## Background
Police bomb disposal teams need a tracked robot, driven by radio, that can approach a suspect object, look at it, move it aside or bring a tool to bear. It travels by van and works in streets, stations and stairwells. It gets knocked about and is often repaired on site. About 100 will be built each year by a small sheet-metal and machining shop. The shop makes no moulds or dies and has no machine for cutting gear wheels.

## Goals
- Pick up 5 kg from the floor by a handle, strap or pipe.
- Hold 5 kg at 1.0 m ahead and 0.65 m to either side, measured level from the centre of the arm's base, on a 5° slope.
- Drive at 0.8 m/s on the level, climb a 25° ramp and mount a 100 mm kerb.
- Do two hours of mixed work on a charge.
- Show the operator the way ahead, the surroundings, the claw and the line of the tool.
- If the radio link fails, cut power to the drives within 1 s. The arm must keep hold of its load.
- Let a team change a track on site with hand tools.

## Constraints
- Mass: at most 65 kg with the tool, for lifting by two people.
- Width: at most 550 mm, with the arm pointing ahead.
- Length: at most 1.1 m, not counting the arm's overhang.
- Supply: 24 V, to suit the teams' chargers.
- The robot carries the teams' existing tubular tool, ready for use while the claw is free. It weighs 2.4 kg, is 325 mm long and 62 mm across, and has a straight seat 50 mm in diameter and 76 mm long.
- Rain, dust and mud are normal working conditions.

# The design

## What 5 kg at arm's length asks

The arm has to work past the robot's own nose, so I give it 1,228 mm from the turret's axis to the grip: 61 to the shoulder, 310 for the lower link, 378 to the wrist, 250 of telescope and 229 of claw. The payload alone then puts 5 × 9.81 × 1.167 = 57 N m on the shoulder. With the arm and tool I estimate 143 N m there, 93 at the elbow and 15 at the wrist.

Tipping is the harder limit. At full reach to the side, 5 kg pulls with 5 × 9.81 × (1.228 − 0.206) = 50 N m about the outer ends of the track's cleats, before the arm's own weight. A wider body would leave less room in passages. Instead, the controller limits reach to 1,130 mm up to 50° from ahead, 900 mm up to 60° and 750 mm beyond.

## Tracks with the nose kept clear

Each track runs over four wheels at 200 mm pitch and a raised nose wheel. The sloping run of track below the nose ends 121 mm up, so a 100 mm kerb meets that run. Tail wheels catch the robot once it has tipped back about 16°. Two locking pins release them.

The nose wheel drives. Motors placed at the nose would lie end to end, and their 280 mm would nearly fill the 302 mm between the inner guide discs, where the arm comes down. The motors therefore sit in the hull, and an 05B chain, 16 to 32 teeth, runs forward between the side plates. Each motor gives 6 N m at 370 rpm, so the pulley gets 6 × 2 × 0.95 = 11.4 N m. On a 50.9 mm radius that is 224 N a track at 0.99 m/s. A 25° ramp needs 63.4 × 9.81 × sin 25° = 263 N of the 448 N available. At peak current the chain pulls 14.4 / 0.0205 = 700 N.

The side plates are 8 mm 6061, laser cut, with their bearing seats bored in one set-up. The tracks are bought T10 cleated belts, since moulding them is out.

## A folded hull, with lead at the back

Five welded plates would need eight seams. One 3 mm 5052 blank with its walls folded up needs four upright ones, plus small blocks that close the bend reliefs. The deck is 8 mm 6061, which leaves 6.5 mm of M5 thread above the recess that centres the turret's bearing. Washers set its gasket to 1.0 mm from 1.2.

Lithium cells would save several kilograms, but I want weight behind the front wheels. Two 12 V lead batteries, 6.6 kg, lie 522 mm behind the front axle and add 34 N m against tipping forward.

## Worms that hold the arm

A ram at the shoulder could not sweep the 180° that I want. A planetary gearbox alone would leave the whole load on its brake. A single-start worm gives a large reduction in one step and resists being driven back: its lead angle is 4.8°, against a friction angle near 10°. The cost is an efficiency of 0.3 at starting. Vibration can make a worm creep, so shoulder, elbow and wrist also have motor brakes.

- Shoulder: 16 × 32 × 0.3 = 154 N m against 143, at 12°/s.
- Elbow: 8.8 × 38 × 0.3 = 100 N m against 93, at 12°/s.
- Wrist pitch: 1.6 × 40 × 0.3 = 19 N m against 15, at 18°/s.
- Turret: 2.7 × 38 × 0.3 = 31 N m. The extended arm and its load, about 17 kg, make 143 + 17 × 9.81 × 0.061 = 153 N m about the turret, so a 5° slope asks 153 × sin 5° = 13.

The shoulder worm's thrust is 143 / 0.0321 = 4.5 kN, so an angular contact bearing carries it into a collar of the case. The shop turns and threads the worms, then has the threads hardened and polished. The throated aluminium bronze wheels are bought.

The turret turns on one crossed roller bearing. Its moment amounts to 2 × 153 / 0.086 = 3.6 kN against a static 29.5 kN. Two 12 mm ball bearings 40 mm apart would push the worm case down to 1 mm above the floor, with no room for the angle reader. A dowel in a groove stops the turret 3° past its ±100° range.

## Links, telescope and claw

The lower link is two 32 × 10 mm rails of 6061, pocketed 6 mm deep. The wrist lies 90 mm to the left, so I let the left rail carry everything: 136,000 × 16 / 20,400 = 107 MPa at the first pocket, well below the alloy's yield of about 240 MPa.

The elbow's 30 mm motor fills the forearm tube, so the telescope lies beside it. Its 25 mm inner tube slides in acetal guides that need no lubrication. At full stroke the load's moment at the front guide is about 40 N m. With 74 mm between the guides' outer edges and a friction of 0.2, sliding takes about 240 N. The Tr12 × 3 screw gives 0.5 × 2π / 0.003 × 0.41 = 430 N. Its lead angle is 5.2° against a friction angle of about 7°, so it holds a load at rest without a brake.

Claw roll has 6 N m, enough for 5 kg hanging 120 mm off its axis. One stainless worm drives both fingers with 2.2 × 40 × 0.15 = 13 N m each. That is 150 N at the tips, where ribs mesh over a strap, and 216 N in the rubber-lined vee for pipes. Vibration could make this worm creep as well and let the load fall, so the grip motor too has a power-off brake. Even without friction in the worm, the brake would have to hold only 2 × 13 / (40 × 157) = 0.004 N m. With it the motor is 59 mm long. A slip ring ahead of the roll motor's shaft would leave 51 mm in the roll spindle, so the ring sits partly round that shaft. The tool sits beside the wrist in two hinged jaws bored to 50 mm, with its own camera and laser.

Small gearmotors of 1 N m pan and tilt the mast camera. A 0.85 kg head hung 30 mm off its axis would need 0.25.

## Cables and stopping

Cables leave the deck in slack loops for the turret's swing, climb the left rail and loop behind the elbow. A coiled cable follows the telescope. Slip rings serve camera pan and claw roll, which turn without end.

The stop button and the control board's output lie in series with the contactor's coil. The output opens 0.5 s after the link is lost. The drives then go dead and the brakes close.

## Assembly and repair

The hull gets its drives and electronics first, then the track units go on. Turret and worm cases are built on the bench. The turret, shoulder, elbow and wrist worms are screwed in past their wheels, so no case has to be split along its worm's bore. The deck goes on with the turret drive already hung beneath it, the batteries go in through its hatch, and arm, frame and camera follow.

To change a track, the team props the hull up, slackens the rear wheel's clamp screws and thumb nut, removes the outer guides and five discs, and slides the belt off sideways. The side plates span 62 mm inside the 66 mm belt, so they stay on.

## Check against the brief

**Size and mass.** Width is met at 474 mm over the handle lugs, or 507 with the handles raised. Length is met at 987 mm, or 830 without the tail. The mass budget is 58.4 kg with the tool, which meets 65; the first robot must be weighed.

**Driving.** Speed is met at 0.99 m/s. The ramp is met for drive force, but grip is to be tested. The kerb is to be tested.

**Lifting.** The drives hold 5 kg at both required reaches: at 1.0 m the payload alone takes 5 × 9.81 × 0.228 = 11 N m off, which leaves 132 of 154 at the shoulder and 82 of 100 at the elbow. The controller allows 1,130 mm ahead and 750 to the side. Stability on 5° is an estimate to be tested. At full reach to the side I expect only 1.5 kg to be safe. At full reach, shoulder and elbow have just 7 to 8% in hand at rated torque, on estimated moments; these must be worked out again from weighed parts before release.

**Picking up.** Grip on handles, straps and pipes is to be tested. With the tool fitted, a level claw stays about 30 mm off the floor, so it must pitch down. The fingers swing on pivots and their faces diverge as they open, so a wide box may slip out. A dropped box could go off, so the operating instructions must allow lifting only by a handle, strap or pipe. Play in the telescope's guides lets the claw droop about 2 mm at full stroke.

**Running time.** To be tested. The nominal 240 Wh allows 120 W on average, and lead batteries give less than nominal at that rate. The average draw must be worked out before release; if it is too high, larger batteries are needed.

**Sight.** Met by the mast, drive, claw and aiming cameras. The drive camera turns with the turret, so when the arm swings aside the mast camera must show the way ahead. The antennas cross its view to the rear.

**Link loss.** Cut-off is met at 0.5 s. The brakes hold the arm and the grip, while turret and telescope rely on worm and screw friction. Both must be shaken under load, the turret on a slope and the telescope pointing down; if either creeps, its motor needs a brake.

**The rest.** The supply is met at 2 × 12 = 24 V, and the tool seat by 36 mm wide jaws on its 76 mm. Whether the teams' chargers suit lead batteries and keep to the socket's 2.5 A is still to be asked of the buyer. Track change with hand tools is met by the layout. Resistance to rain, dust and mud is to be tested; the finger wheels' rims stay exposed and will need cleaning and grease.

design.py (build123d, millimetres) builds the pieces and their assembly, and ends with product, the parts list, where each made piece names the folder of its shop programs. Its other words: bodies: what moves as one, the first standing still; joins: how the copies of a body hold; joints: a tree, each at 0 in the pose drawn; stops: copies that meet at the end of a range; couples: gears, screws, belts and cables; cables: drawn only; order: each copy with the way it comes from, and how far; show: about six seconds of the product at work; carries: the load of its use; yearly: how many are made in a year; spec: the ratings, loads, sizes and flows of such a product; drives: what moves each axis; tools: tool points with their payload; tolerances: datums, sizes and fits that matter, by piece. Part 1 of 5:

FILE: design.py
"""Tracked bomb disposal robot. x to its right, y ahead, z up; y = 0 at the rear axles."""

import functools
import math
from collections import defaultdict, namedtuple
from contextlib import contextmanager

from build123d import *


# ---------------------------------------------------------------- main sizes

# Track units
TRACK_X, TRACK_W = 188, 66  # middle and width of a track
PLATE_T, PLATE_GAP = 8, 46  # side plates, and the room between them
AXLE_Z, WHEEL_PITCH, NOSE = 57, 200, (704, 169)
REAR, ROAD_1, ROAD_2, FRONT = [(k * WHEEL_PITCH, AXLE_Z) for k in range(4)]
WHEEL_D, NOSE_WHEEL_D, DISC_D, NOSE_DISC_D, DISC_T = 76, 95, 92, 112, 3
JOURNAL_D, SLIDING_D, JOURNAL_END, DISC_SCREW_R = 30.01, 29.99, 34, 9.5  # fine-turned to m5 and g5, in a 6806 bearing
PULLEY_TEETH, BELT_PITCH, BELT_TOOTH, BELT_BACK = 32, 10, 2.5, 4.5  # ISO 17396 T10
PULLEY_GROOVE = (6.6, 2.6, 25)  # the T10 groove's width, depth and flank angle
CLEATS, CLEAT_H = 50, 12
TRACK_MOTOR, CHAIN_X = (396, 133), 171
CHAIN_PITCH, CHAIN_LINKS, SPROCKET_TEETH = 8, 102, (16, 32)  # ISO 606 05B-1
SHOE, SHOE_R, SHOE_T, SHOE_TRAVEL = (575, 172), 40, 14, 20  # the chain tensioner: its lowest point, radius, width and take-up
PLATE_IN, PLATE_OUT = TRACK_X - PLATE_GAP / 2, TRACK_X + PLATE_GAP / 2  # the faces that look at the wheels

# Hull
HULL_X, HULL_REAR, HULL_FRONT, HULL_Z, HULL_TOP, HULL_T, HULL_BEND = 112, -25, 556, 94, 187, 3, 4
DECK_LIP, DECK_T, RAIL_W = 4, 8, 12
GASKET_T, GASKET_GAP = 1.2, 1  # washers round the deck's screws keep the gap
DECK_UNDER = HULL_TOP + GASKET_GAP
DECK_Z, FLOOR_Z = DECK_UNDER + DECK_T, HULL_Z + HULL_T
HUMP_X, HUMP_Y, HUMP_TOP = 108, (2, 153), 226
BATTERY, BATTERY_Y = (151, 65, 111), 78
TAIL_AXLE, TAIL_DISC_D, TAIL_X = (-158, 105), 117, (38, 47)

# Mast
POST_D, POST_X, POST_Y, POST_TOP = 12, 100, (11, 90), 419
ANTENNA, ANTENNA_Z, ANTENNA_TOP = (131, 13), 396, 838
COLUMN, COLUMN_D, COLUMN_TOP = (-131, 108), 47, 412
BARREL_Z, TILT_MOTOR_Z, TILT_Z, YOKE_X = 447, 451.5, 522, (37, 48)

# Arm
TURRET_Y, TURRET_D, TURRET_TOP = 466, 184, 204
TURRET_SWING, TURRET_STOP = 100, 103  # each way from ahead: the controller's limit and the hard stop
STOP_PIN, STOP_PIN_L, STOP_R, STOP_PLAY = 8, 12, 85, 0.5  # a dowel in the deck, behind the turret's axis, stands in a groove under the disc
SHOULDER, LINK = (61, 275), 310
RAIL_X, RAIL_HALF = (38, 48), 16
FOREARM, FOREARM_V, FOREARM_SEAMS, FOREARM_TIP = 40, 37.5, (110, 284), 385
SLEEVE, SLIDER, STROKE = 35, 25, 250  # the telescope's tubes
WRIST, WRIST_HALF, ROLL_Z = (-90, 378, 25), 25, -40
FINGER_Y, KNUCKLE, FINGER_TIP = 141, 49, 100
TOOL = (144, -8)  # the tool's axis, beside the wrist

TURRET_ANGLE, LINK_ANGLE, FOREARM_ANGLE, WRIST_ANGLE, ROLL_ANGLE, PAN_ANGLE, TILT_ANGLE = -22, 11, 12, -28, -30, 204, -15

# Single-start worm sets with throated wheels of aluminium bronze, which bears 660 MPa on the flank and 128 in the root (DIN 3996)
# At full reach the shoulder's wheel has 535 and 65 MPa, the elbow's 570 and 74, the wrist's 400 and 44. All are packed with EP grease, NLGI 1, for -40 C.
WormSet = namedtuple("WormSet", "module teeth worm_d thread face hub_d hub bore near far seat collar motor")
LARGE = WormSet(2, 32, 24, 32, 20, 38, 28, 25, "7202", "7202", 23, 3, 40)
MEDIUM = WormSet(1.5, 38, 18, 26, 17, 30, 20, 20, "7901", "7901", 20, 0, 30)
SMALL = WormSet(1, 40, 12, 18, 10, 23, 20, 15, "7900", "708", 17, 0, 22)
WHEEL_PLAY, GROOVE_PLAY, WHEEL_RIM = 0.05, 0.02, 1.25  # in modules
GAP_CURVE = 1.8  # a wheel's hobbed gap is drawn as an arc of so many times the worm's radius
WORM_EFFICIENCY, SCREW_EFFICIENCY, CHAIN_EFFICIENCY = 0.3, 0.41, 0.95  # the worms' when they start, at a friction of 0.17

# Gearmotor faces by diameter: pilot, screw circle, thread, shaft, thickness at its flat, its length; the adapter's thickness and radial thread
MotorFace = namedtuple("MotorFace", "pilot pcd thread shaft flat reach adapter radial")
MOTOR_FACES = {52: MotorFace(26, 40, 5, 12, 11, 24, 6, None), 40: MotorFace(20, 30, 3, 10, 9, 25, 8, 4),
               30: MotorFace(14, 22, 3, 8, 7, 19, 10, 5), 22: MotorFace(10, 16, 2, 6, 5.5, 15, 8, 3)}
SOCKET_RELIEF, RELIEF_INSET = {40: 4.2, 30: 3.2, 22: 3.2}, 0.3  # by gearmotor: where the cutter runs out in the corners of its shaft's socket
# Where the case is short, the motor is a flat brushless one, 14 to 22 long, behind a gearbox of 32 (22 mm), 40 (30 mm) or 56 (40 mm).
Motor = namedtuple("Motor", "d length grams watts ratio rpm torque fitted")
MOTORS = {
    "Track": Motor(52, 140, 1900, 250, 12, 370, 6, "brushless, encoder, power-off brake, shaft seal"),
    "Turret": Motor(30, 54, 250, 40, 66, 95, 2.7, "flat brushless, Hall sensors"),
    "Shoulder": Motor(40, 98, 780, 150, 113, 64, 16, "flat brushless, Hall sensors, power-off brake"),
    "Elbow": Motor(30, 150, 640, 100, 103, 76, 8.8, "encoder, power-off brake"),
    "Telescope": Motor(30, 74, 290, 35, 14, 500, 0.5, "encoder"),
    "Wrist": Motor(22, 55, 130, 30, 83, 120, 1.6, "flat brushless, Hall sensors, power-off brake"),
    "Roll": Motor(30, 95, 390, 15, 531, 12, 6, "encoder, absolute angle sensor on the shaft, power-off brake"),
    "Grip": Motor(22, 59, 150, 20, 157, 50, 2.2, "flat brushless, Hall sensors, power-off brake"),
    "Pan": Motor(22, 50, 105, 3, 690, 7.5, 1, "encoder, absolute angle sensor on the shaft"),
    "Tilt": Motor(22, 42, 95, 3, 690, 7.5, 1, "encoder, absolute angle sensor on the short shaft"),
}
BEARINGS = {  # bore, outside, width, name
    "6806": (30, 42, 7, "thin section bearing 30 x 42 x 7, radial, 2.9 kN"), "6005": (25, 47, 12, "BEARING 6005"),
    "6904": (20, 37, 9, "sealed ball bearing 6904, 20 x 37 x 9"), "6902": (15, 28, 7, "BEARING 6902"), "6901": (12, 24, 6, "BEARING 6901"),
    "7900": (10, 22, 6, "sealed angular contact ball bearing 7900 A, 30 degrees, 10 x 22 x 6, static 1.45 kN"),
    "708": (8, 22, 7, "sealed angular contact ball bearing 708 A, 30 degrees, 8 x 22 x 7, static 1.5 kN"),
    "7901": (12, 24, 12, "matched tandem pair of angular contact ball bearings 7901 A DT, 30 degrees, 12 x 24 x 12, static 3.6 kN"),
    "7202": (15, 35, 11, "angular contact ball bearing 7202 B, 40 degrees, 15 x 35 x 11, static 4.4 kN"),
}
KEYS = {15: (5, 5, 3, 2.3), 20: (6, 6, 3.5, 2.8), 25: (8, 7, 4, 3.3)}  # DIN 6885 by shaft: width, height, depth in shaft, in hub
PITCH = {2: 0.4, 2.5: 0.45, 3: 0.5, 4: 0.7, 5: 0.8, 6: 1, 8: 1.25, 12: 1.5, 16: 1.5, 20: 1.5, 24: 1.5}
CLEARANCE = {2: 2.4, 2.5: 2.9, 3: 3.4, 4: 4.5, 5: 5.5, 6: 6.6, 8: 9}
CAP_HEAD = {2: 3.8, 2.5: 4.5, 3: 5.5, 4: 7, 5: 8.5, 6: 10}
BUTTON_HEAD = {3: 5.7, 4: 7.6, 5: 9.5, 6: 10.5}
HEX_KEY = {2: 1.5, 2.5: 2, 3: 2.5, 4: 3, 5: 4, 6: 5}
SUNK_HEAD = 2.24  # ISO 10642, times the thread

ALU, SHEET, STEEL, STAINLESS, ACETAL = "aluminium 6061-T6", "aluminium 5052-H32", "alloy steel 42CrMo4", "stainless steel 303", "acetal (POM)"
PAINT, BLACK, BRIGHT, HARD_BLACK = "#55717d paint", "#26272b paint", "anodised aluminium", "black anodised aluminium"

# ---------------------------------------------------------------- sketches and features

PIECES = {}


def piece(**entry):
    """Lists a make_ function's piece in the product."""
    def listed(make):
        name = make.__name__[5:].replace("_", " ").capitalize()
        PIECES[name] = entry if "bought" in entry else {"folder": make.__name__[5:], **entry}
        return functools.cache(make)
    return listed


def made(material, finish, **more):
    return piece(material=material, finish=finish, **more)


def bought(name, material, finish, grams, **more):
    return piece(bought=name, material=material, finish=finish, grams=grams, **more)


def thread(d, start, end, male=False, pitch=None):
    return {"male": male, "d": d, "pitch": pitch or PITCH[d], "from": list(start), "to": list(end)}


def polar(r, angle, at=(0, 0)):
    return at[0] + r * math.cos(math.radians(angle)), at[1] + r * math.sin(math.radians(angle))


def circle_of(count, r, start=0, at=(0, 0)):
    return [polar(r, start + 360 * k / count, at) for k in range(count)]


def both(*points):
    """Each point, and its mirror image in the first coordinate."""
    return [(s * a, b) for a, b in points for s in (1, -1)]


def outline(*corners):
    """A face through corners (a, b) or (a, b, radius)."""
    points, runs = [Vector(c[0], c[1]) for c in corners], []
    for k, (p, corner) in enumerate(zip(points, corners)):
        if len(corner) < 3 or not corner[2]:
            runs.append((p,))
            continue
        back, on = (points[k - 1] - p).normalized(), (points[(k + 1) % len(points)] - p).normalized()
        r, half = corner[2], math.radians(back.get_angle(on)) / 2
        runs.append((p + back * r / math.tan(half), p + (back + on).normalized() * (r / math.sin(half) - r), p + on * r / math.tan(half)))
    edges = []
    for run, following in zip(runs, runs[1:] + runs[:1]):
        if len(run) > 1:
            edges.append(Edge.make_three_point_arc(*run))
        if (following[0] - run[-1]).length > 1e-5:
            edges.append(Edge.make_line(run[-1], following[0]))
    return Face(Wire(edges))


def rect(a0, a1, b0, b1, r=0):
    return outline((a0, b0, r), (a1, b0, r), (a1, b1, r), (a0, b1, r))


def square(size, r=0, at=(0, 0)):
    return rect(at[0] - size / 2, at[0] + size / 2, at[1] - size / 2, at[1] + size / 2, r)


def disc(d, at=(0, 0)):
    return Face(Wire.make_circle(d / 2, Plane(origin=(*at, 0))))


def hexagon(across):
    return outline(*circle_of(6, across / math.sqrt(3)))


def tangents(circles):
    """The outward normal's angle on each straight of a band that runs anticlockwise round circles (a, b, radius)."""
    return [math.degrees(math.atan2(q[1] - p[1], q[0] - p[0]) - math.acos((p[2] - q[2]) / math.dist(p[:2], q[:2]))) for p, q in zip(circles, circles[1:] + circles[:1])]


def wrapped(*circles):
    """The face inside that band."""
    angles, edges = tangents(circles), []
    for k, c in enumerate(circles):
        a, b, following = angles[k - 1], angles[k - 1] + (angles[k] - angles[k - 1]) % 360, circles[(k + 1) % len(circles)]
        edges += [Edge.make_three_point_arc(*(polar(c[2], t, c) for t in (a, (a + b) / 2, b))), Edge.make_line(polar(c[2], b, c), polar(following[2], b, following))]
    return Face(Wire(edges))


def slot(a, b, width):
    return wrapped((*a, width / 2), (*b, width / 2))


def flatted(d, flat):
    """A round with one flat, toward +x."""
    x = flat - d / 2
    y = math.sqrt(d * d / 4 - x * x)
    return Face(Wire([Edge.make_three_point_arc((x, y), (-d / 2, 0), (x, -y)), Edge.make_line((x, -y), (x, y))]))


def pad(axis, start, end, *faces, mode=Mode.ADD):
    """Extrudes faces along X (drawn in y, z), Y (in x, z) or Z (in x, y)."""
    start, end = sorted((start, end))
    plane = {"X": Plane.YZ.offset(start), "Y": Plane.XZ.offset(-end), "Z": Plane.XY.offset(start)}[axis]
    extrude([face.moved(plane.location) for face in faces], end - start, dir=plane.z_dir, mode=mode)


def pocket(axis, start, end, *faces):
    pad(axis, start, end, *faces, mode=Mode.SUBTRACT)


def turned(*profile, at=(Location(),), mode=Mode.ADD):
    """Revolves corners (radius, z) about z."""
    solid = Solid.revolve(outline(*profile).moved(Plane.XZ.location), 360, Axis.Z)
    add([solid.moved(place) for place in at], mode=mode)


def stepped(*steps, bore=0, edge=0.5):
    """A turned piece from steps (diameter, from z, to z), with both ends chamfered."""
    points = [p for d, z0, z1 in steps for p in ((d / 2, z0), (d / 2, z1))]
    (r0, z0), (r1, z1), inner = points[0], points[-1], bore / 2
    ends = ([(inner, z0 + edge), (inner + edge, z0)], [(inner + edge, z1), (inner, z1 - edge)]) if bore > 8 else ([(inner, z0)], [(inner, z1)])
    turned(*ends[0], (r0 - edge, z0), (r0, z0 + edge), *points[1:-1], (r1, z1 - edge), (r1 - edge, z1), *ends[1])


def spot(way, level, a=0, b=0, turn=0):
    """A place on a face that looks that way; its z points out of the face. a, b: as for pad."""
    sign, axis = (1 if way[0] == "+" else -1), way[1]
    origin, x_dir = {"X": ((level, a, b), (0, 0, 1)), "Y": ((a, level, b), (0, 0, 1)), "Z": ((a, b, level), (1, 0, 0))}[axis]
    return Plane(origin, x_dir, [sign * (axis == name) for name in "XYZ"]).location * Rot(0, 0, turn)


def spots(way, level, points):
    return [spot(way, level, *p) for p in points]


def bore(places, *steps, edge=0.0, point=False):
    """A hole of steps (diameter, depth), with a lead-in of that size."""
    profile, top = [(0, 0)], -edge
    if edge:
        profile.append((steps[0][0] / 2 + edge, 0))
    for d, depth in steps:
        profile += [(d / 2, top), (d / 2, -depth)]
        top = -depth
    turned(*profile, (0, top - point * steps[-1][0] / 2 * math.tan(math.radians(20))), at=places, mode=Mode.SUBTRACT)


def tap(places, m, depth):
    """A blind thread, drilled three pitches deeper."""
    bore(places, (m, depth), (round(m - PITCH[m], 1), depth + 3 * PITCH[m]), point=True)


def tap_through(places, m, depth):
    bore(places, (m, depth))


def clear(places, m, depth):
    bore(places, (CLEARANCE[m], depth))


def countersink(places, m, depth):
    bore(places, (CLEARANCE[m], depth), edge=(SUNK_HEAD * m - CLEARANCE[m]) / 2)


def counterbore(places, m, depth, sink):
    bore(places, (CAP_HEAD[m] + 0.5, sink), (CLEARANCE[m], depth))


def pin_seat(d):
    """Reamed under size: an m6 dowel is pressed in, and nothing else holds it."""
    return d - 0.02


def seat(size):
    """N7: the outer ring is pressed in."""
    return BEARINGS[size][1] - 0.02


def bearing_seat(places, size, depth, opening, through):
    """With a shoulder that touches the outer ring only."""
    bore(places, (seat(size), depth), (BEARINGS[size][1] - 4, depth + 0.5), (opening, through), edge=0.5)


def lead_in(place, d, depth=0.7, angle=30):
    """At the mouth of a bore that an O-ring is pushed into."""
    turned((0, 0), (d / 2 + depth * math.tan(math.radians(angle)), 0), (d / 2, -depth), (0, -depth), at=[place], mode=Mode.SUBTRACT)


def key_seat(d, z, length, side=1):
    """For a square-ended key of that length, in a shaft along z, on that side in x."""
    width, _, depth, _ = KEYS[d]
    pocket("X", side * (d / 2 - depth), side * d, slot((0, z - length / 2), (0, z + length / 2), width))


def keyway(d, start, end, twin=False):
    width, _, _, depth = KEYS[d]
    pocket("Z", start, end, rect(-(d / 2 + depth) * twin, d / 2 + depth, -width / 2, width / 2))


def shaft_socket(motor, start, end):
    """Takes a gearmotor's flatted shaft; both corners are relieved, so that they clear the edges of its flat."""
    face, relief = MOTOR_FACES[motor], SOCKET_RELIEF[motor]
    d, flat = face.shaft + 0.1, face.flat + 0.1
    x = flat - d / 2
    y = math.sqrt(d * d / 4 - x * x) - RELIEF_INSET
    pocket("Z", start, end, flatted(d, flat), *[disc(relief, (x - relief / 2, s * y)) for s in (1, -1)])


def motor_screws(motor):
    return circle_of(4, MOTOR_FACES[motor].pcd / 2, 45)


def half_tooth(r, thickness, q):
    """Half the angle that an involute tooth, 20 degrees and that thick at the radius r, takes at the radius q."""
    pressure, involute = math.radians(20), lambda a: math.tan(a) - a
    return math.degrees(thickness / 2 / r + involute(pressure) - involute(math.acos(min(r * math.cos(pressure) / q, 1))))


# ---------------------------------------------------------------- standard parts

@functools.cache
def make_screw(kind, m, length):
    """Cap ISO 4762, Button ISO 7380, Sunk ISO 10642, Set ISO 4026."""
    r, tip = m / 2, [(0, -length), (0.38 * m, -length), (m / 2, 0.12 * m - length)]
    with BuildPart() as screw:
        if kind == "Cap":
            top, head = m, CAP_HEAD[m] / 2
            turned(*tip, (r, 0), (head, 0), (head, 0.9 * m), (head - 0.1 * m, m), (0, m))
        elif kind == "Button":
            top, head = 0.55 * m, BUTTON_HEAD[m] / 2
            turned(*tip, (r, 0), (head, 0), (head, 0.08 * m), (0.75 * head, 0.38 * m), (0.42 * head, top), (0, top))
        elif kind == "Sunk":
            top, head = 0, SUNK_HEAD * m / 2
            turned(*tip, (r, r - head), (head, 0), (0, 0))
        else:
            top = 0
            turned(*tip, (r, 0), (0, 0))
        pocket("Z", top - 0.45 * m, top, hexagon(HEX_KEY[m] * {"Cap": 1, "Set": 0.63}.get(kind, 0.8)))
    return screw.part


@functools.cache
def make_bearing_ring(size, inner):
    d, outside, width, _ = BEARINGS[size]
    a, b = d / 2 + 0.15 * (outside - d), outside / 2 - 0.15 * (outside - d)
    with BuildPart() as ring:
        if inner:
            turned((d / 2, 0), (a, 0), (a, width), (d / 2, width))
        else:  # with the balls and both seals
            turned((a + 0.05, 0.3), (b, 0.3), (b, 0), (outside / 2 - 0.3, 0), (outside / 2, 0.3), (outside / 2, width - 0.3),
                   (outside / 2 - 0.3, width), (b, width), (b, width - 0.3), (a + 0.05, width - 0.3))
    return ring.part


@functools.cache
def make_key(d, length):
    """Lies in its seat on a shaft along z."""
    width, height, depth, _ = KEYS[d]
    with BuildPart() as key:
        pad("X", d / 2 - depth, d / 2 - depth + height, rect(-width / 2, width / 2, -length / 2, length / 2))
    return key.part


@functools.cache
def make_o_ring(d, cord):
    with BuildPart() as ring:
        Torus((d + cord) / 2, cord / 2)
    return ring.part


@functools.cache
def make_dowel(d, length):
    with BuildPart() as pin:
        stepped((d, 0, length), edge=0.4)
    return pin.part


@functools.cache
def make_washer(m, outside, thick):
    with BuildPart() as washer:
        turned((m / 2 + 0.15, 0), (outside / 2, 0), (outside / 2, thick), (m / 2 + 0.15, thick))
    return washer.part


@functools.cache
def make_motor_case(name):
    d, length = MOTORS[name][:2]
    face, gearbox = MOTOR_FACES[d], round(0.42 * length)
    with BuildPart() as case:
        stepped((d - 2, -length, 8 - length), (d - 0.4, 8 - length, -gearbox), (d, -gearbox, 0), (face.pilot, 0, 2), edge=0.4)  # encoder, motor, gearbox, pilot
        bore([spot("+Z", 2)], (face.shaft + 0.1, 10))
        tap_through(spots("+Z", 0, motor_screws(d)), face.thread, 2 * face.thread + 1)
    return case.part


@functools.cache
def make_motor_shaft(name):
    face = MOTOR_FACES[MOTORS[name].d]
    with BuildPart() as shaft:
        stepped((face.shaft, -8, 10.3 if name == "Tilt" else face.reach), edge=0.4)
        pocket("Z", 4, face.reach, rect(face.flat - face.shaft / 2, face.shaft, -face.shaft, face.shaft))
    return shaft.part


GLAND_THREAD = 8


def cable_gland(d, across, height, holes=None):
    with BuildPart() as gland:
        turned((0, -GLAND_THREAD), (d / 2, -GLAND_THREAD), (d / 2, 4), (across / 2 - 0.2, 4), (across / 2 - 0.2, height, 3), (0, height))
        pad("Z", 0, 3, hexagon(across))
        pocket("Z", -GLAND_THREAD, height, *(holes or [disc(0.6 * d)]))
    return gland.part


@bought("cable gland M12 x 1.5, for cables of 3 to 7 mm", "PA6", "black plastic", 3, threads=[thread(12, (0, 0, 0), (0, 0, -GLAND_THREAD), True)])
def make_gland():
    return cable_gland(12, 15, 14)


@bought("cable gland M16 x 1.5, for cables of 5 to 9 mm", "PA6", "black plastic", 5, threads=[thread(16, (0, 0, 0), (0, 0, -GLAND_THREAD), True)])
def make_large_gland():
    return cable_gland(16, 19, 18)


TWIN_HOLES = (1.6, -4)


@bought("cable gland M16 x 1.5, with an insert for two cables, 7 and 2 mm", "PA6", "black plastic", 5, threads=[thread(16, (0, 0, 0), (0, 0, -GLAND_THREAD), True)])
def make_twin_gland():
    return cable_gland(16, 19, 18, [disc(d, (x, 0)) for d, x in zip((7.2, 2.4), TWIN_HOLES)])


@bought("absolute magnetic angle reader M5, 5 V, 12 bit", "stainless steel", "steel", 3, threads=[thread(5, (0, 0, 0), (0, 0, 20), True)])
def make_angle_reader():
    with BuildPart() as reader:
        stepped((5, 0, 20), edge=0.4)
    return reader.part


# ---------------------------------------------------------------- track units

PITCH_LINE = 0.9  # the track's cords, above the land between its teeth
TRACK_WHEELS = [(*NOSE, NOSE_WHEEL_D / 2), (*REAR, WHEEL_D / 2), (*FRONT, WHEEL_D / 2)]  # the nose wheel drives: the track wraps 13 of its teeth
TOP_SLOPE = tangents(TRACK_WHEELS)[0] % 360 - 90
SPACERS = [(297, 111), (526, 90), (526, 176)]
STAND_OFFS = [(215, 116), (520, 130)]
HOUSING_SCREWS = [(up, along) for up in (8, -14) for along in (-34, 34)]  # about the motor
IDLER_SCREWS, CLAMP_SCREWS, JACK = [(49, 45), (49, 69)], [(77, 84), (77, 58)], (120, 71)
TAKE_UP, GUIDE_ROD, GUIDE_ROD_Z, GUIDE_ROD_Y = (-6, 3), 10, 52, (65, 135)  # the rod carries the rear wheel's moment to the jack block
SHOE_SCREWS = [(SHOE[0] + y, SHOE[1] + 8.5) for y in (-9, 9)]
PLATE_SCREW = (345, 138)
ACCESS = (470, 636, 110, 161)
ACCESS_SCREWS = [(y, z) for y in (ACCESS[0] + 6, (ACCESS[0] + ACCESS[1]) / 2, ACCESS[1] - 6) for z in (ACCESS[2] + 5, ACCESS[3] - 5)]
HANDLE_Y, HANDLE_W, HANDLE_Z, HANDLE_DROP, HANDLE_END, HANDLE_D, HANDLE_BEND = 366, 80, 133, 24, 19, 8, 8
HANDLE_OFF, HANDLE_PIN, HANDLE_EYE = 6.5, 9.5, 13.5  # its pivot, from the plate and under the screws; a block's eye, from the handle's leg
HANDLE_LUG, HANDLE_FOOT = (0, 11), (-18.5, 0)  # a block's screws, up and inward from over its eye; the second comes from behind the plate


def handle_points(up, inward):
    return [(HANDLE_Y + s * (HANDLE_W / 2 + HANDLE_EYE - inward), HANDLE_Z + HANDLE_PIN + up) for s in (-1, 1)]


SPROCKET_SCREWS = circle_of(4, 21.5, 45)


def plate_top(y):
    """The side plates' upper edge, 2.5 under the track's teeth."""
    return AXLE_Z + WHEEL_D / 2 - 2 + y * math.tan(math.radians(TOP_SLOPE))


GUIDES = [((y, plate_top(y)), TOP_SLOPE) for y in (54, 632)]  # on the plate's edge, and that edge's angle
LOW_GUIDE = ((52, AXLE_Z - 30), 180)


def guide_screws(at, angle):
    return [polar(s * 5, angle, polar(5, angle - 90, at)) for s in (-1, 1)]


def side_plate(inner, seats):
    """One of the four plates, x = 0 on the face that looks at the wheels; seats: the way that this face looks."""
    back = -PLATE_T if seats == "+X" else PLATE_T
    outward = "-X" if seats == "+X" else "+X"
    on_back = lambda points: spots(outward, back, points)
    lobes = [(y + dy, z, r) for y, _ in (ROAD_1, ROAD_2, FRONT) for dy, z, r in ((-50, 43, 30), (-25, 30, 25), (25, 30, 25), (50, 43, 30))][:-2]
    with BuildPart() as plate:
        pad("X", 0, back, outline((65, 36, 3), (95, 36, 20), (112, 43, 20), *lobes, (615, 30, 25), (645, 85, 40), (758, 168, 30),
                                  (722, plate_top(722), 30), (41, plate_top(41), 2), (41, 90, 2), (65, 90, 2)))
        bearing_seat(spots(seats, 0, [ROAD_1, ROAD_2, FRONT, NOSE]), "6806", 7, 38, PLATE_T)
        pocket("X", 0, back, rect(89, 111, 52, 90, 5), *[slot((y + TAKE_UP[0], z), (y + TAKE_UP[1], z), 6) for y, z in CLAMP_SCREWS])  # thumb nut's window, tension slots
        countersink(on_back([JACK[:1] + (JACK[1] - 14,)]), 5, PLATE_T)
        tap_through(on_back([p for guide in GUIDES for p in guide_screws(*guide)]), 3, PLATE_T)
        clear(on_back(SPACERS[:2]), 6, PLATE_T)
        countersink(on_back(SPACERS[2:]), 6, PLATE_T)
        if inner:
            pocket("X", 0, back, disc(48, TRACK_MOTOR), *[slot((y, z - SHOE_TRAVEL), (y, z + 1), 6) for y, z in SHOE_SCREWS])  # for the motor's sprocket and the tensioner
            countersink(spots(seats, 0, STAND_OFFS + [(TRACK_MOTOR[0] + b, TRACK_MOTOR[1] + a) for a, b in HOUSING_SCREWS]), 6, PLATE_T)
        else:
            pocket("X", 0, back, rect(ACCESS[0] + 12, ACCESS[1] - 12, ACCESS[2] + 11, ACCESS[3] - 11, 8))
            tap_through(on_back(ACCESS_SCREWS), 3, PLATE_T)
            tap_through(on_back(handle_points(*HANDLE_LUG) + [PLATE_SCREW]), 4, PLATE_T)
            countersink(spots(seats, 0, handle_points(*HANDLE_FOOT)), 4, PLATE_T)
    return plate.part


@made(ALU, PAINT)
def make_right_outer_plate():
    return side_plate(False, "-X")


@made(ALU, PAINT)
def make_left_outer_plate():
    return side_plate(False, "+X")


@made(ALU, PAINT)
def make_right_inner_plate():
    return side_plate(True, "+X")


@made(ALU, PAINT)
def make_left_inner_plate():
    return side_plate(True, "-X")


@made(ALU, PAINT)
def make_idler_plate():
    """Carries the rear wheel; z = 0 looks at the wheel, y points along the track. Alike above and below, so that it serves both sides."""
    about_axle = lambda points: [(s * (z - AXLE_Z), y) for y, z in points for s in (1, -1)]
    with BuildPart() as plate:
        pad("Z", 0, PLATE_T, outline((30, 61, 2), (-30, 61, 2), (-30, -30, 30), (30, -30, 30)))
        bearing_seat([spot("-Z", 0)], "6806", 7, 38, PLATE_T)
        countersink(spots("+Z", PLATE_T, about_axle(IDLER_SCREWS[:1])), 5, PLATE_T)
        tap_through(spots("+Z", PLATE_T, about_axle(guide_screws(*LOW_GUIDE))), 3, PLATE_T)
    return plate.part


@made(ALU, BLACK)
def make_idler_block():
    """Joins the idler plates and slides between the side plates."""
    half = PLATE_GAP / 2
    with BuildPart() as block:
        pad("X", -half, half, rect(42, 87, 37, 91, 3))
        for way, x in (("+X", half), ("-X", -half)):
            tap(spots(way, x, IDLER_SCREWS + CLAMP_SCREWS), 5, 12)
        tap([spot("+Y", 87, 0, JACK[1])], 6, 14)
        bore([spot("+Y", 87, 0, GUIDE_ROD_Z)], (pin_seat(GUIDE_ROD), 88 - GUIDE_ROD_Y[0]), edge=0.4, point=True)
    return block.part


@made(ALU, BLACK)
def make_jack_block():
    """The thumb nut bears on it."""
    half = PLATE_GAP / 2
    with BuildPart() as block:
        pad("X", -half, half, rect(-7, 7, -27.5, 10, 1))
        clear([spot("+Y", 7)], 6, 14)
        bore([spot("+Y", 7, 0, GUIDE_ROD_Z - JACK[1])], (GUIDE_ROD + 0.1, 14))
        tap([spot("+X", half, 0, -14), spot("-X", -half, 0, -14)], 5, 12)
    return block.part


@piece(bought="ROD M6x60", finish="stainless steel")
def make_jack_stud():
    with BuildPart() as stud:
        stepped((6, -60, 0))
    return stud.part


@piece(bought="ISO4032 M6", finish="stainless steel")
def make_lock_nut():
    with BuildPart() as nut:
        pad("Z", 0, 5.2, hexagon(10))
        tap_through([spot("+Z", 5.2)], 6, 5.2)
    return nut.part


@piece(bought="DIN466 M6", finish="blackened steel")
def make_thumb_nut():
    with BuildPart() as nut:
        stepped((12, 0, 7.8), (24, 7.8, 13.8), bore=6, edge=0.3)
    return nut.part


def tapped_pillar(d, length):
    with BuildPart() as pillar:
        stepped((d, 0, length))
        tap([spot("+Z", length), spot("-Z", 0)], 6, 15)
    return pillar.part


@made(ALU, BLACK)
def make_plate_spacer():
    return tapped_pillar(14, PLATE_GAP)


@made(ALU, BLACK)
def make_stand_off():
    return tapped_pillar(22, PLATE_IN - PLATE_T - HULL_X)


def wheel_blank(*middle):
    """Journals and shoulders for two 6806 bearings, and the guide discs' screws. The outer journal, at +z, is a sliding fit, so that the outer plate comes off by hand."""
    half = PLATE_GAP / 2
    stepped((JOURNAL_D, -JOURNAL_END, -half), (33, -half, middle[0][1]), *middle, (33, middle[-1][2], half), (SLIDING_D, half, JOURNAL_END))
    for way, z in (("+Z", JOURNAL_END), ("-Z", -JOURNAL_END)):
        tap(spots(way, z, circle_of(2, DISC_SCREW_R)), 5, 12)


@made(ALU, HARD_BLACK)
def make_road_wheel():
    with BuildPart() as wheel:
        wheel_blank((WHEEL_D, -21, 21))
    return wheel.part


SPROCKET_SEAT, PULLEY_FACE = CHAIN_X + 1.4 - TRACK_X, (-10, 21)
PULLEY_D = NOSE_WHEEL_D + 2 * BELT_TOOTH


@made(ALU, HARD_BLACK)
def make_drive_pulley():
    """The nose wheel, with teeth for the track and a seat for the chain wheel."""
    (width, depth, flank), r = PULLEY_GROOVE, PULLEY_D / 2
    mouth = math.sqrt(r * r - width * width / 4)
    foot = width / 2 - (mouth - r + depth) * math.tan(math.radians(flank))
    groove = [Vector(mouth, -width / 2), Vector(r - depth, -foot), Vector(r - depth, foot), Vector(mouth, width / 2)]
    corners = [p.rotate(Axis.Z, 360 * (k + 0.5) / PULLEY_TEETH) for k in range(PULLEY_TEETH) for p in groove]
    with BuildPart() as pulley:
        wheel_blank((52, SPROCKET_SEAT, PULLEY_FACE[0]), (60, *PULLEY_FACE))
        pad("Z", *PULLEY_FACE, outline(*[(p.X, p.Y, 0.6) for p in corners]))
        tap(spots("-Z", SPROCKET_SEAT, SPROCKET_SCREWS), 4, 10)
    return pulley.part


SPACER_L = JOURNAL_END - PLATE_GAP / 2 - BEARINGS["6806"][2]


@made(ALU, BRIGHT)
def make_wheel_spacer():
    """Through it, the guide disc holds a bearing's inner ring against the wheel's shoulder."""
    with BuildPart() as spacer:
        stepped((34, 0, SPACER_L), bore=30.1, edge=0.3)
    return spacer.part


def guide_disc(d, holes):
    with BuildPart() as plate:
        pad("Z", 0, DISC_T, disc(d))
        bore(spots("+Z", DISC_T, circle_of(holes, d / 2 - 11.5, 180 / holes)), (12, DISC_T))
        clear(spots("+Z", DISC_T, circle_of(2, DISC_SCREW_R)), 5, DISC_T)
    return plate.part


@made(ALU, BLACK)
def make_wheel_disc():
    return guide_disc(DISC_D, 12)


@made(ALU, BLACK)
def make_nose_disc():
    return guide_disc(NOSE_DISC_D, 16)


@made(STAINLESS, "stainless steel")
def make_drive_hub():
    """The bright hub on the lower front wheel."""
    with BuildPart() as hub:
        stepped((52, 0, 5), edge=1)
        clear(spots("+Z", 5, circle_of(2, DISC_SCREW_R)), 5, 5)
        tap_through(spots("+Z", 5, circle_of(4, 19.5, 45)), 6, 5)
    return hub.part


def track_path():
    """The length of the track's pitch line, and a function that gives a place on it: x along, z outward. It starts where the track meets the drive pulley."""
    wheels = [(y, z, r + BELT_TOOTH + PITCH_LINE) for y, z, r in TRACK_WHEELS]
    angles, runs = tangents(wheels), []
    for k, c in enumerate(wheels):
        sweep, following = (angles[k] - angles[k - 1]) % 360, wheels[(k + 1) % 3]
        runs.append((math.radians(sweep) * c[2], c, angles[k - 1], math.dist(polar(c[2], angles[k], c), polar(following[2], angles[k], following))))
    total = sum(arc + straight for arc, _, _, straight in runs)

    def place(s):
        s %= total
        for arc, c, start, straight in runs:
            if s <= arc + straight + 1e-6:
                angle = start + math.degrees(min(s, arc) / c[2])
                at = polar(max(s - arc, 0), angle + 90, polar(c[2], angle, c))
                return Plane((0, *at), (0, *polar(1, angle + 90)), (0, *polar(1, angle))).location
            s -= arc + straight
    return total, place


def sprocket_radius(teeth):
    return CHAIN_PITCH / 2 / math.sin(math.pi / teeth)


def chain_pins():
    """The pins in y, z, anticlockwise round the chain wheel, under the shoe and round the motor's sprocket; and the angle of a roller on each sprocket."""
    over_shoe = SHOE_R + 3.75
    wheels = [(*NOSE, sprocket_radius(SPROCKET_TEETH[1])), (SHOE[0], SHOE[1] + SHOE_R, -over_shoe), (*TRACK_MOTOR, sprocket_radius(SPROCKET_TEETH[0]))]
    steps, angles = [360 / SPROCKET_TEETH[1], -math.degrees(CHAIN_PITCH / over_shoe), 360 / SPROCKET_TEETH[0]], tangents(wheels)
    wraps = [(angles[k] - angles[k - 1]) % math.copysign(360, step) / step for k, step in enumerate(steps)]
    spans = [math.dist(polar(c[2], angle, c), polar(following[2], angle, following)) for c, following, angle in zip(wheels, wheels[1:] + wheels[:1], angles)]
    pitch, pins, rollers = sum(spans) / (CHAIN_LINKS - sum(wraps)), [], {}
    for s in range(CHAIN_LINKS):
        for k, c in enumerate(wheels):
            if 0 <= s < wraps[k]:
                rollers[k] = angles[k - 1] + s * steps[k]
                pins.append(polar(c[2], rollers[k], c))
            elif wraps[k] <= s < wraps[k] + spans[k] / pitch:
                pins.append(polar((s - wraps[k]) * pitch, angles[k] + 90, polar(c[2], angles[k], c)))
            s -= wraps[k] + spans[k] / pitch
    return pins, rollers[2], rollers[0]


CHAIN_PINS, MOTOR_PHASE, PULLEY_PHASE = chain_pins()


@bought("cleated timing belt T10, 66 wide, endless, 1750 long, 175 nylon-faced teeth, aramid cords, 3 kN", "rubber CR", "#38383b rubber", 1250)
def make_track():
    total, place = track_path()
    teeth = round(total / BELT_PITCH)
    first = ((PULLEY_PHASE - tangents(TRACK_WHEELS)[-1]) / 360 * PULLEY_TEETH + 0.5) % 1 * BELT_PITCH
    tooth = [(-2.65, -PITCH_LINE), (-1.75, -PITCH_LINE - BELT_TOOTH), (1.75, -PITCH_LINE - BELT_TOOTH), (2.65, -PITCH_LINE)]
    inside = [(place(first + k * total / teeth) * Pos(a, 0, b)).position for k in range(teeth) for a, b in tooth]
    back = BELT_BACK - PITCH_LINE
    with BuildPart() as cleat:
        pad("Y", -25, 25, outline((-8, back - 1.5), (8, back - 1.5), (4.5, back + CLEAT_H), (-4.5, back + CLEAT_H)))
        pocket("X", -9, 9, *[outline((s * 25.5, back - 1.5), (s * 26, back + CLEAT_H), (s * 18, back + CLEAT_H)) for s in (1, -1)])
        pocket("X", -9, 9, *[rect(y - 0.6, y + 0.6, back + CLEAT_H - 1.5, back + CLEAT_H) for y in (-11, -3.6, 3.6, 11)])  # sipes
    with BuildPart() as studs:
        for s in (1, -1):
            pad("Y", s * 23.5, s * 31.5, outline((-5, back - 1), (5, back - 1), (3, back + 8), (-3, back + 8)))
    with BuildPart() as track:
        pad("X", -TRACK_W / 2, TRACK_W / 2, wrapped(*[(y, z, r + BELT_TOOTH + BELT_BACK) for y, z, r in TRACK_WHEELS]))
        pocket("X", -TRACK_W / 2, TRACK_W / 2, outline(*[(p.Y, p.Z) for p in inside]))
        add([solid.moved(place((k + shift) * total / CLEATS)) for k in range(CLEATS) for shift, lug in ((0, cleat), (0.5, studs)) for solid in lug.solids()])
    return track.part


@bought("roller chain 05B-1, simplex, 102 pitches", "steel", "grey steel", 146)
def make_chain():
    links = [slot(p, q, 7.1 - 0.2 * (k % 2)) for k, (p, q) in enumerate(zip(CHAIN_PINS, CHAIN_PINS[1:] + CHAIN_PINS[:1]))]
    with BuildPart() as chain:
        for s in (1, -1):
            pad("X", s * 1.5, s * 2.4, *links[::2])
            pad("X", s * 2.4, s * 3.3, *links[1::2])
        pad("X", -1.5, 1.5, *[disc(5, p) for p in CHAIN_PINS])
    return chain.part


@made(ACETAL, "white plastic")
def make_chain_shoe():
    """Set lower through the access hatch, it takes up a pitch of slack; its lowest point is at the origin."""
    with BuildPart() as shoe:
        pad("X", -SHOE_T / 2, SHOE_T / 2, outline((0, -SHOE_R * (1 / math.cos(math.radians(25)) - 1), SHOE_R), (20, 5.2), (20, 15, 2), (-20, 15, 2), (-20, 5.2)))
        tap_through(spots("+X", SHOE_T / 2, shifted(SHOE_SCREWS, (-SHOE[0], -SHOE[1]))), 5, SHOE_T)
    return shoe.part


def sprocket_teeth(teeth):
    """A roller's seat lies on +x."""
    r, pitch = sprocket_radius(teeth), 360 / teeth
    gap = [(r + 2.2, -3.5), (r - 2.7, -2.1, 2.3), (r - 2.7, 2.1, 2.3), (r + 2.2, 3.5)]
    return outline(*[(*polar(b, k * pitch + 90, polar(a, k * pitch)), *radius) for k in range(teeth) for a, b, *radius in gap])


@bought("sprocket 05B-1, 16 teeth, D bore 12, set screw", "steel C45", "steel", 58, threads=[thread(5, (13, 0, -8), (6, 0, -8))])
def make_motor_sprocket():
    with BuildPart() as sprocket:
        pad("Z", -1.4, 1.4, sprocket_teeth(SPROCKET_TEETH[0]))
        pad("Z", -13, -1.4, disc(26))
        pocket("Z", -13, 1.4, flatted(12.02, 11.02))
        tap_through([spot("+X", 13, 0, -8)], 5, 9)
    return sprocket.part


@bought("plate sprocket 05B-1, 32 teeth, bore 33, four holes", "steel C45", "steel", 92)
def make_chain_wheel():
    with BuildPart() as sprocket:
        pad("Z", -1.4, 1.4, sprocket_teeth(SPROCKET_TEETH[1]))
        bore([spot("+Z", 1.4)], (33.05, 2.8))
        clear(spots("+Z", 1.4, SPROCKET_SCREWS), 4, 2.8)
    return sprocket.part


HOUSING_L = PLATE_IN - PLATE_T - HULL_X


@made(ALU, BLACK)
def make_drive_housing():
    """Holds the track motor and carries the track unit; x is up, z = 0 on the hull."""
    with BuildPart() as housing:
        pad("Z", 0, HOUSING_L, wrapped((0, 0, 29.5), (8, 34, 8), (-14, 34, 8), (0, 0, 29.5), (-14, -34, 8), (8, -34, 8)))
        bore([spot("-Z", 0)], (52.2, HOUSING_L - MOTOR_FACES[52].adapter), (MOTOR_FACES[52].pilot + 0.1, HOUSING_L), edge=0.5)
        countersink(spots("+Z", HOUSING_L, motor_screws(52)), 5, 6)
        tap(spots("+Z", HOUSING_L, HOUSING_SCREWS) + spots("-Z", 0, HOUSING_SCREWS), 6, 15)
    return housing.part


@made(SHEET, PAINT)
def make_access_cover():
    with BuildPart() as cover:
        pad("X", 0, 1.5, rect(*ACCESS, 7))
        clear(spots("+X", 1.5, ACCESS_SCREWS), 3, 1.5)
    return cover.part


@made(ACETAL, "black plastic")
def make_track_guide():
    """x along the plate's edge, y past it."""
    with BuildPart() as guide:
        pad("Z", 0, 10, outline((-10, -10, 1), (10, -10, 1), (10, 24, 8), (-10, 24, 8)))
        pocket("Z", 0, 3, rect(-10, 10, 0, 24))
        counterbore(spots("+Z", 10, guide_screws((0, 0), 0)), 3, 10, 4)
    return guide.part


@made("stainless steel 304", "polished stainless steel")
def make_handle():
    """Cold-drawn rod; its ends lie on x, and it hangs toward -y."""
    half, end = HANDLE_W / 2, HANDLE_W / 2 + HANDLE_END
    with BuildPart() as handle:
        with BuildLine() as path:
            FilletPolyline((-end, 0), (-half, 0), (-half, -HANDLE_DROP), (half, -HANDLE_DROP), (half, 0), (end, 0), radius=HANDLE_BEND)
        with BuildSketch(Plane.YZ.offset(-end)):
            Circle(HANDLE_D / 2)
        sweep(path=path.line)
    return handle.part


LUG_H, LUG_SINK = 18, 4.5


def handle_block(s):
    """x is up, z = 0 on the plate. Its lug, toward s in y, lies over the handle's leg and stops it square to the plate."""
    eye, stop, end = 5.5, HANDLE_D / 2 - HANDLE_PIN, s * (HANDLE_EYE + HANDLE_D / 2 - 1)
    with BuildPart() as block:
        pad("Z", 0, 2 * HANDLE_OFF, outline((HANDLE_FOOT[0] - 4.5, -s * eye, 3), (eye, -s * eye, 3), (eye, end, 3), (stop, end, 1), (stop, s * eye, 1.6), (HANDLE_FOOT[0] - 4.5, s * eye, 3)))
        pad("Z", 0, LUG_H, outline((stop, s * (eye + 1.6)), (stop + 1.6, s * eye), (eye, s * eye), (eye, end, 3), (stop, end, 1)))
        counterbore([spot("+Z", LUG_H, HANDLE_LUG[0], s * HANDLE_LUG[1])], 4, LUG_H, LUG_SINK)
        tap([spot("-Z", 0, *HANDLE_FOOT)], 4, 8)
        bore([spot("+Y", abs(end), -HANDLE_PIN, HANDLE_OFF)], (HANDLE_D + 0.5, 2 * abs(end)))
    return block.part


@made(STAINLESS, "stainless steel")
def make_handle_block():
    return handle_block(1)


@made(STAINLESS, "stainless steel")
def make_mirrored_handle_block():
    return handle_block(-1)


# ---------------------------------------------------------------- hull and deck

RAIL_SCREW_Z, RAIL_MID = HULL_TOP - RAIL_W / 2, HULL_X - HULL_T - RAIL_W / 2
HULL_MID, INSIDE_L = (HULL_REAR + HULL_FRONT) / 2, HULL_FRONT - HULL_REAR - 2 * HULL_T
SIDE_RAIL_SCREWS, END_RAIL_SCREWS = [HULL_MID + y for y in (-240, -66, 66, 240)], (-90, -52, 52, 90)
SIDE_DECK_SCREWS, END_DECK_SCREWS = [HULL_MID + y for y in (-268, -100, 0, 100, 268)], (-60, 60)
END_RAIL_Y = (HULL_REAR + HULL_T + RAIL_W / 2, HULL_FRONT - HULL_T - RAIL_W / 2)
DECK_SCREWS = both(*[(RAIL_MID, y) for y in SIDE_DECK_SCREWS]) + [(x, y) for x in END_DECK_SCREWS for y in END_RAIL_Y]
SIDE_CAPS, EARTH_SCREW, RATING_PLATE = [(61, 137), (301, 160)], (118, 129), (-109, -39, 143, 185)
SWITCH, SWITCH_HOLES, SWITCH_FOOT = (90, 153), [(0, -11), (0, 11)], (90, 124)
SWITCH_SCREWS = [(SWITCH[0], SWITCH[1] + z) for _, z in SWITCH_HOLES]
TAIL_PLUGS = [spot("-Y", -58, 0, 196), spot("-Y", -58, 0, 186), spot("+X", 13, -40, 178)]  # threads for a tail attachment, closed by screws
TAIL_SCREWS, TAIL_PINS, DOUBLER_T = [(0, 168), (0, 113)], [(-42, 144), (-42, 111)], 4
FRAME_SCREWS = both((60, BATTERY_Y - 72), (60, BATTERY_Y + 72))
RADIO, ENCODER, BREAKER = (-94, 95), (94, 110), (94, 38)
BOX_SCREWS, BREAKER_SCREWS = [(0, -30), (0, 30)], [(0, -14), (0, 14)]
TRAY_Y, TRAY_Z, TRAY_T, BUFFERS = (164, 364), FLOOR_Z + 10, 2, both((93, 171), (33, 357))
BOARD_Z, STANDOFF_HOLE = TRAY_Z + 10, 4.2
CONTROL_BOARD, CONTROL_SIZE = (-50, 222), (90, 86)
DRIVER_BOARDS, DRIVER_SIZE, BRIDGE_Y = [(x, 310) for x in (-66, 0)], (62, 82), 14
CONTROL_PLUGS = {"supply": (26, -35), "encoder": (2, -36), "radio": (-22, -36), "coil": (38, -12), "stop": (38, 8), "bus": (22, 36), "tether": (-6, 36),
                 "mast": (-39, -20), "arm": (-24, 36), "tool": (8, 36)}
DRIVER_PLUGS = {"supply": (-12, -33), "bus": (11, -34), "brake": (-26.5, 6), "motors": [(x, 31) for x in (-15, 0, 15)]}
TRACK_DRIVER, ARM_DRIVER, CONTACTOR = (29, 222), (66, 310), (80, 222)
FUSE_BLOCK, LOW_VENT = (212, 163), (70, 115)  # on the right wall and in the front one
FUSE_SCREWS = [(FUSE_BLOCK[0] + y, FUSE_BLOCK[1]) for _, y in BOX_SCREWS]
ARM_SOCKETS, ANTENNA_SOCKETS = [(-22, 215), (18, 232)], both((75, END_RAIL_Y[0]))
STOP_BUTTON, TETHER_SOCKET, CHARGING_SOCKET, MAST_GLAND = (82, 322), (62, 276), (56, 228), (-80, 175)
HUMP_SCREWS, VENT, SPEAKER = both((102, 50), (102, 116)), (-64, 132), (0, 75)
POSTS = both(*[(POST_X, y) for y in POST_Y])
HOOKS = [(38, DECK_UNDER + 4), (117, DECK_UNDER + 4)]
RING_SCREWS, NECK_BORE, RING_D, RING_SINK = circle_of(8, 52.5, 22.5), 80.2, 120, 1.5  # a recess under the deck centres the turret's bearing
RING_SEAT = RING_D + 0.03
HATCH = (-86, 86, BATTERY_Y - 68, BATTERY_Y + 68)


def shifted(points, at):
    return [(a + at[0], b + at[1]) for a, b in points]


def board_screws(size):
    return both((size[0] / 2 - 4, size[1] / 2 - 4), (size[0] / 2 - 4, 4 - size[1] / 2))


BOARD_SCREWS = shifted(board_screws(CONTROL_SIZE), CONTROL_BOARD) + [p for at in DRIVER_BOARDS for p in shifted(board_screws(DRIVER_SIZE), at)]
UNIT_SCREWS = [p for at in (TRACK_DRIVER, ARM_DRIVER, CONTACTOR) for p in shifted(BOX_SCREWS, at)]
FLOOR_SCREWS = FRAME_SCREWS + BUFFERS + shifted(BOX_SCREWS, RADIO) + shifted(BOX_SCREWS, ENCODER) + shifted(BREAKER_SCREWS, BREAKER)
WALL_SCREWS = ([spot(way, x, y, RAIL_SCREW_Z) for way, x in (("+X", HULL_X), ("-X", -HULL_X)) for y in SIDE_RAIL_SCREWS]
               + [spot(way, y, x, RAIL_SCREW_Z) for way, y in (("-Y", HULL_REAR), ("+Y", HULL_FRONT)) for x in END_RAIL_SCREWS])
MOUNT_SCREWS = STAND_OFFS + [(TRACK_MOTOR[0] + b, TRACK_MOTOR[1] + a) for a, b in HOUSING_SCREWS]

BEND_OUT, RELIEF, SEAM, MOTOR_HOLE, SWITCH_HOLE, VENT_HOLE = HULL_BEND + HULL_T, 3, 0.4, 53, 13, 12.3
CORNER = BEND_OUT + RELIEF


@made(SHEET, PAINT)
def make_hull_tub():
    """One blank with four walls folded up; its upright seams are welded shut and dressed flush."""
    x, z = HULL_X, HULL_Z + BEND_OUT
    channel = lambda a, b: outline((a, z), (a, HULL_Z, BEND_OUT), (b, HULL_Z, BEND_OUT), (b, z), (b - HULL_T, z), (b - HULL_T, FLOOR_Z, HULL_BEND), (a + HULL_T, FLOOR_Z, HULL_BEND), (a + HULL_T, z))
    with BuildPart() as tub:
        pad("Y", HULL_REAR + BEND_OUT + RELIEF, HULL_FRONT - BEND_OUT - RELIEF, channel(-x, x))
        pad("X", BEND_OUT + RELIEF - x, x - BEND_OUT - RELIEF, channel(HULL_REAR, HULL_FRONT))
        for way, s in (("+X", 1), ("-X", -1)):
            pad("X", s * x, s * (x - HULL_T), rect(HULL_REAR, HULL_FRONT, z, HULL_TOP))
            clear(spots(way, s * x, MOUNT_SCREWS), 6, HULL_T)
            clear(spots(way, s * x, SIDE_CAPS), 5, HULL_T)
            bore([spot(way, s * x, *TRACK_MOTOR)], (MOTOR_HOLE, HULL_T))
        for y0, y1 in ((HULL_REAR, HULL_REAR + HULL_T), (HULL_FRONT - HULL_T, HULL_FRONT)):
            pad("Y", y0, y1, rect(HULL_T + SEAM - x, x - HULL_T - SEAM, z, HULL_TOP))
        countersink(WALL_SCREWS + spots("-Z", HULL_Z, FLOOR_SCREWS) + spots("+X", HULL_X, FUSE_SCREWS), 3, HULL_T)
        bore([spot("+Y", HULL_FRONT, *LOW_VENT)], (VENT_HOLE, HULL_T))
        clear(spots("-Y", HULL_REAR, TAIL_SCREWS), 6, HULL_T)
        clear(spots("-Y", HULL_REAR, SWITCH_SCREWS), 3, HULL_T)
        countersink([spot("-Y", HULL_REAR, *SWITCH_FOOT)], 3, HULL_T)
        tap_through([spot("+X", HULL_X, *EARTH_SCREW)], 4, HULL_T)
        bore([spot("-Y", HULL_REAR, *SWITCH)], (SWITCH_HOLE, HULL_T))
    return tub.part


@made(ALU, PAINT)
def make_hull_corner():
    """TIG-welded all round, it closes the bend relief at a corner of the floor."""
    with BuildPart() as corner:
        pad("Z", 0, BEND_OUT, square(CORNER))
    return corner.part


SOCKET_WAY = 7  # passes an antenna socket's tail


def deck_rail(length, wall_screws, deck_screws, socket_ways=()):
    """Along y, with +x on the wall."""
    with BuildPart() as rail:
        pad("Y", -length / 2, length / 2, square(RAIL_W))
        tap_through([spot("+X", RAIL_W / 2, y) for y in wall_screws], 3, RAIL_W)
        tap_through([spot("+Z", RAIL_W / 2, 0, y) for y in deck_screws], 4, RAIL_W)
        for y in socket_ways:
            bore([spot("+Z", RAIL_W / 2, 0, y)], (SOCKET_WAY, RAIL_W))
    return rail.part


SIDE_RAIL_L, END_RAIL_L = INSIDE_L - 1, 2 * (HULL_X - HULL_T - RAIL_W) - 1


@made(ALU, "aluminium")
def make_side_rail():
    return deck_rail(SIDE_RAIL_L, [y - HULL_MID for y in SIDE_RAIL_SCREWS], [y - HULL_MID for y in SIDE_DECK_SCREWS])


@made(ALU, "aluminium")
def make_end_rail():
    return deck_rail(END_RAIL_L, END_RAIL_SCREWS, END_DECK_SCREWS, [x for x, _ in ANTENNA_SOCKETS])


@made("rubber EPDM", "black rubber")
def make_deck_gasket():
    """At its free thickness; the deck squeezes it by a sixth."""
    rim = HULL_T + RAIL_W + 2
    with BuildPart() as gasket:
        pad("Z", 0, GASKET_T, rect(-HULL_X, HULL_X, HULL_REAR, HULL_FRONT, 2))
        pocket("Z", 0, GASKET_T, rect(rim - HULL_X, HULL_X - rim, HULL_REAR + rim, HULL_FRONT - rim, 3))
        bore(spots("+Z", GASKET_T, DECK_SCREWS), (10.2, GASKET_T))
        bore(spots("+Z", GASKET_T, ANTENNA_SOCKETS), (SOCKET_WAY, GASKET_T))
    return gasket.part


@piece(bought="ISO7089 M5", finish="stainless steel")
def make_deck_washer():
    """The deck is clamped on these, and not on its gasket."""
    with BuildPart() as washer:
        turned((2.65, 0), (5, 0), (5, GASKET_GAP), (2.65, GASKET_GAP))
    return washer.part


@made(ALU, PAINT)
def make_deck():
    top = lambda points: spots("+Z", DECK_T, points)
    with BuildPart() as deck:
        pad("Z", 0, DECK_T, rect(-HULL_X - DECK_LIP, HULL_X + DECK_LIP, HULL_REAR - DECK_LIP, HULL_FRONT + DECK_LIP, 2))
        pocket("Z", 0, DECK_T, round_hatch(0))
        bore([spot("-Z", 0, 0, TURRET_Y)], (RING_SEAT, RING_SINK), (90, RING_SINK + 1), (NECK_BORE, DECK_T))
        bore([spot("+Z", DECK_T, 0, TURRET_Y)], (NECK_BORE, 2), edge=0.8)  # leads the O-ring in
        bore(top([(0, TURRET_Y - STOP_R)]), (pin_seat(STOP_PIN), DECK_T), edge=0.4)
        tap_through(top(shifted(RING_SCREWS, (0, TURRET_Y))), 5, DECK_T)
        clear(top(DECK_SCREWS), 4, DECK_T)
        tap_through(top(HUMP_SCREWS), 4, DECK_T)
        tap_through(top(ARM_SOCKETS), 24, DECK_T)
        tap_through(top([STOP_BUTTON]), 20, DECK_T)
        tap_through(top([TETHER_SOCKET, CHARGING_SOCKET, MAST_GLAND]), 12, DECK_T)
        tap_through(top(ANTENNA_SOCKETS), 8, DECK_T)
        tap([spot("+X", HULL_X + DECK_LIP, y, DECK_T / 2) for y, _ in HOOKS], 3, 8)
    return deck.part


HUMP_H, POST_SINK, HUMP_SINK = HUMP_TOP - DECK_Z, 16, 7.5
SEAL_CORD, SEAL_GROOVE, SEAL_OFF = 2.5, (3.2, 1.9), 3.5  # the groove's width and depth, and its middle from the hatch


def round_hatch(off):
    return rect(HATCH[0] - off, HATCH[1] + off, HATCH[2] - off, HATCH[3] + off, 6 + off)


@made(ALU, PAINT)
def make_battery_cover():
    with BuildPart() as cover:
        pad("Z", 0, HUMP_H, rect(-HUMP_X, HUMP_X, *HUMP_Y, 3))
        pocket("Z", 0, SEAL_GROOVE[1], round_hatch(SEAL_OFF + SEAL_GROOVE[0] / 2))
        pad("Z", 0, SEAL_GROOVE[1], round_hatch(SEAL_OFF - SEAL_GROOVE[0] / 2))
        pocket("Z", 0, HUMP_H - 4, round_hatch(0))
        bore([spot("+Z", HUMP_H, *SPEAKER)], (60, 0.6))
        bore(spots("+Z", HUMP_H, POSTS), (POST_D + 0.1, POST_SINK), edge=0.4)
        counterbore(spots("+Z", HUMP_H, HUMP_SCREWS), 4, HUMP_H, HUMP_SINK)
        tap_through([spot("+Z", HUMP_H, *VENT)], 12, 4)
        for way, s in (("+X", 1), ("-X", -1)):
            clear([spot(way, s * HUMP_X, y, HUMP_H - 7) for y in POST_Y], 4, HUMP_X - POST_X)
    return cover.part


@bought("O-ring 197 x 2.5, EPDM", "rubber EPDM", "black rubber", 3.5)
def make_hatch_seal():
    """As it lies in its groove."""
    path = round_hatch(SEAL_OFF).outer_wire()
    with BuildPart() as seal:
        with BuildSketch(Plane(path @ 0, z_dir=path % 0)):
            Circle(SEAL_CORD / 2)
        sweep(path=path)
    return seal.part


@made(ACETAL, "black plastic")
def make_battery_frame():
    x, y = BATTERY[0] / 2 + 0.3, BATTERY[1] + 0.3
    with BuildPart() as frame:
        pad("Z", 0, 10, rect(-81, 81, -78, 78, 5))
        pocket("Z", 0, 10, rect(-x, x, -y, y, 1))
        tap_through(spots("+Z", 10, shifted(FRAME_SCREWS, (0, -BATTERY_Y))), 3, 10)
    return frame.part


@bought("sealed lead-acid battery 12 V 10 Ah, 151 x 65 x 111", "lead and ABS", "black plastic", 3300)
def make_battery():
    with BuildPart() as battery:
        pad("Z", 0, BATTERY[2], rect(-BATTERY[0] / 2, BATTERY[0] / 2, -BATTERY[1] / 2, BATTERY[1] / 2, 4))
        pad("Z", BATTERY[2], BATTERY[2] + 5, *[rect(60, 66.3, y - 0.4, y + 0.4) for y in (-22, 22)])  # tabs
    return battery.part


@bought("battery terminal fuse 50 A, 32 V, insulated, with a push-on receptacle for a 6.3 mm tab", "PBT", "red plastic", 12)
def make_battery_fuse():
    """About the battery's tab."""
    with BuildPart() as fuse:
        pad("Z", 0, 11, rect(46, 72, -7, 7, 2))
        pocket("Z", 0, 5.5, rect(60, 66.3, -0.4, 0.4))
    return fuse.part


@bought("self-adhesive edge strip 8 x 1.5, 124 long", "rubber EPDM", "black rubber", 2)
def make_hatch_liner():
    """Keeps the battery leads off the deck's edge."""
    with BuildPart() as liner:
        pad("Z", 0, DECK_T, rect(HATCH[1] - 1.5, HATCH[1], HATCH[2] + 6, HATCH[3] - 6))
    return liner.part


PAD_T = 20


@made("foam", "dark grey foam")
def make_battery_pad():
    """At its free thickness; squeezed by 30%, it presses the batteries down."""
    with BuildPart() as cushion:
        pad("Z", 0, PAD_T, rect(-40, 40, -50, 50, 5))
    return cushion.part


@made(ACETAL, "black plastic")
def make_side_cap():
    with BuildPart() as cap:
        stepped((44, 0, 17), edge=1)
        tap([spot("-Z", 0)], 5, 12)
    return cap.part
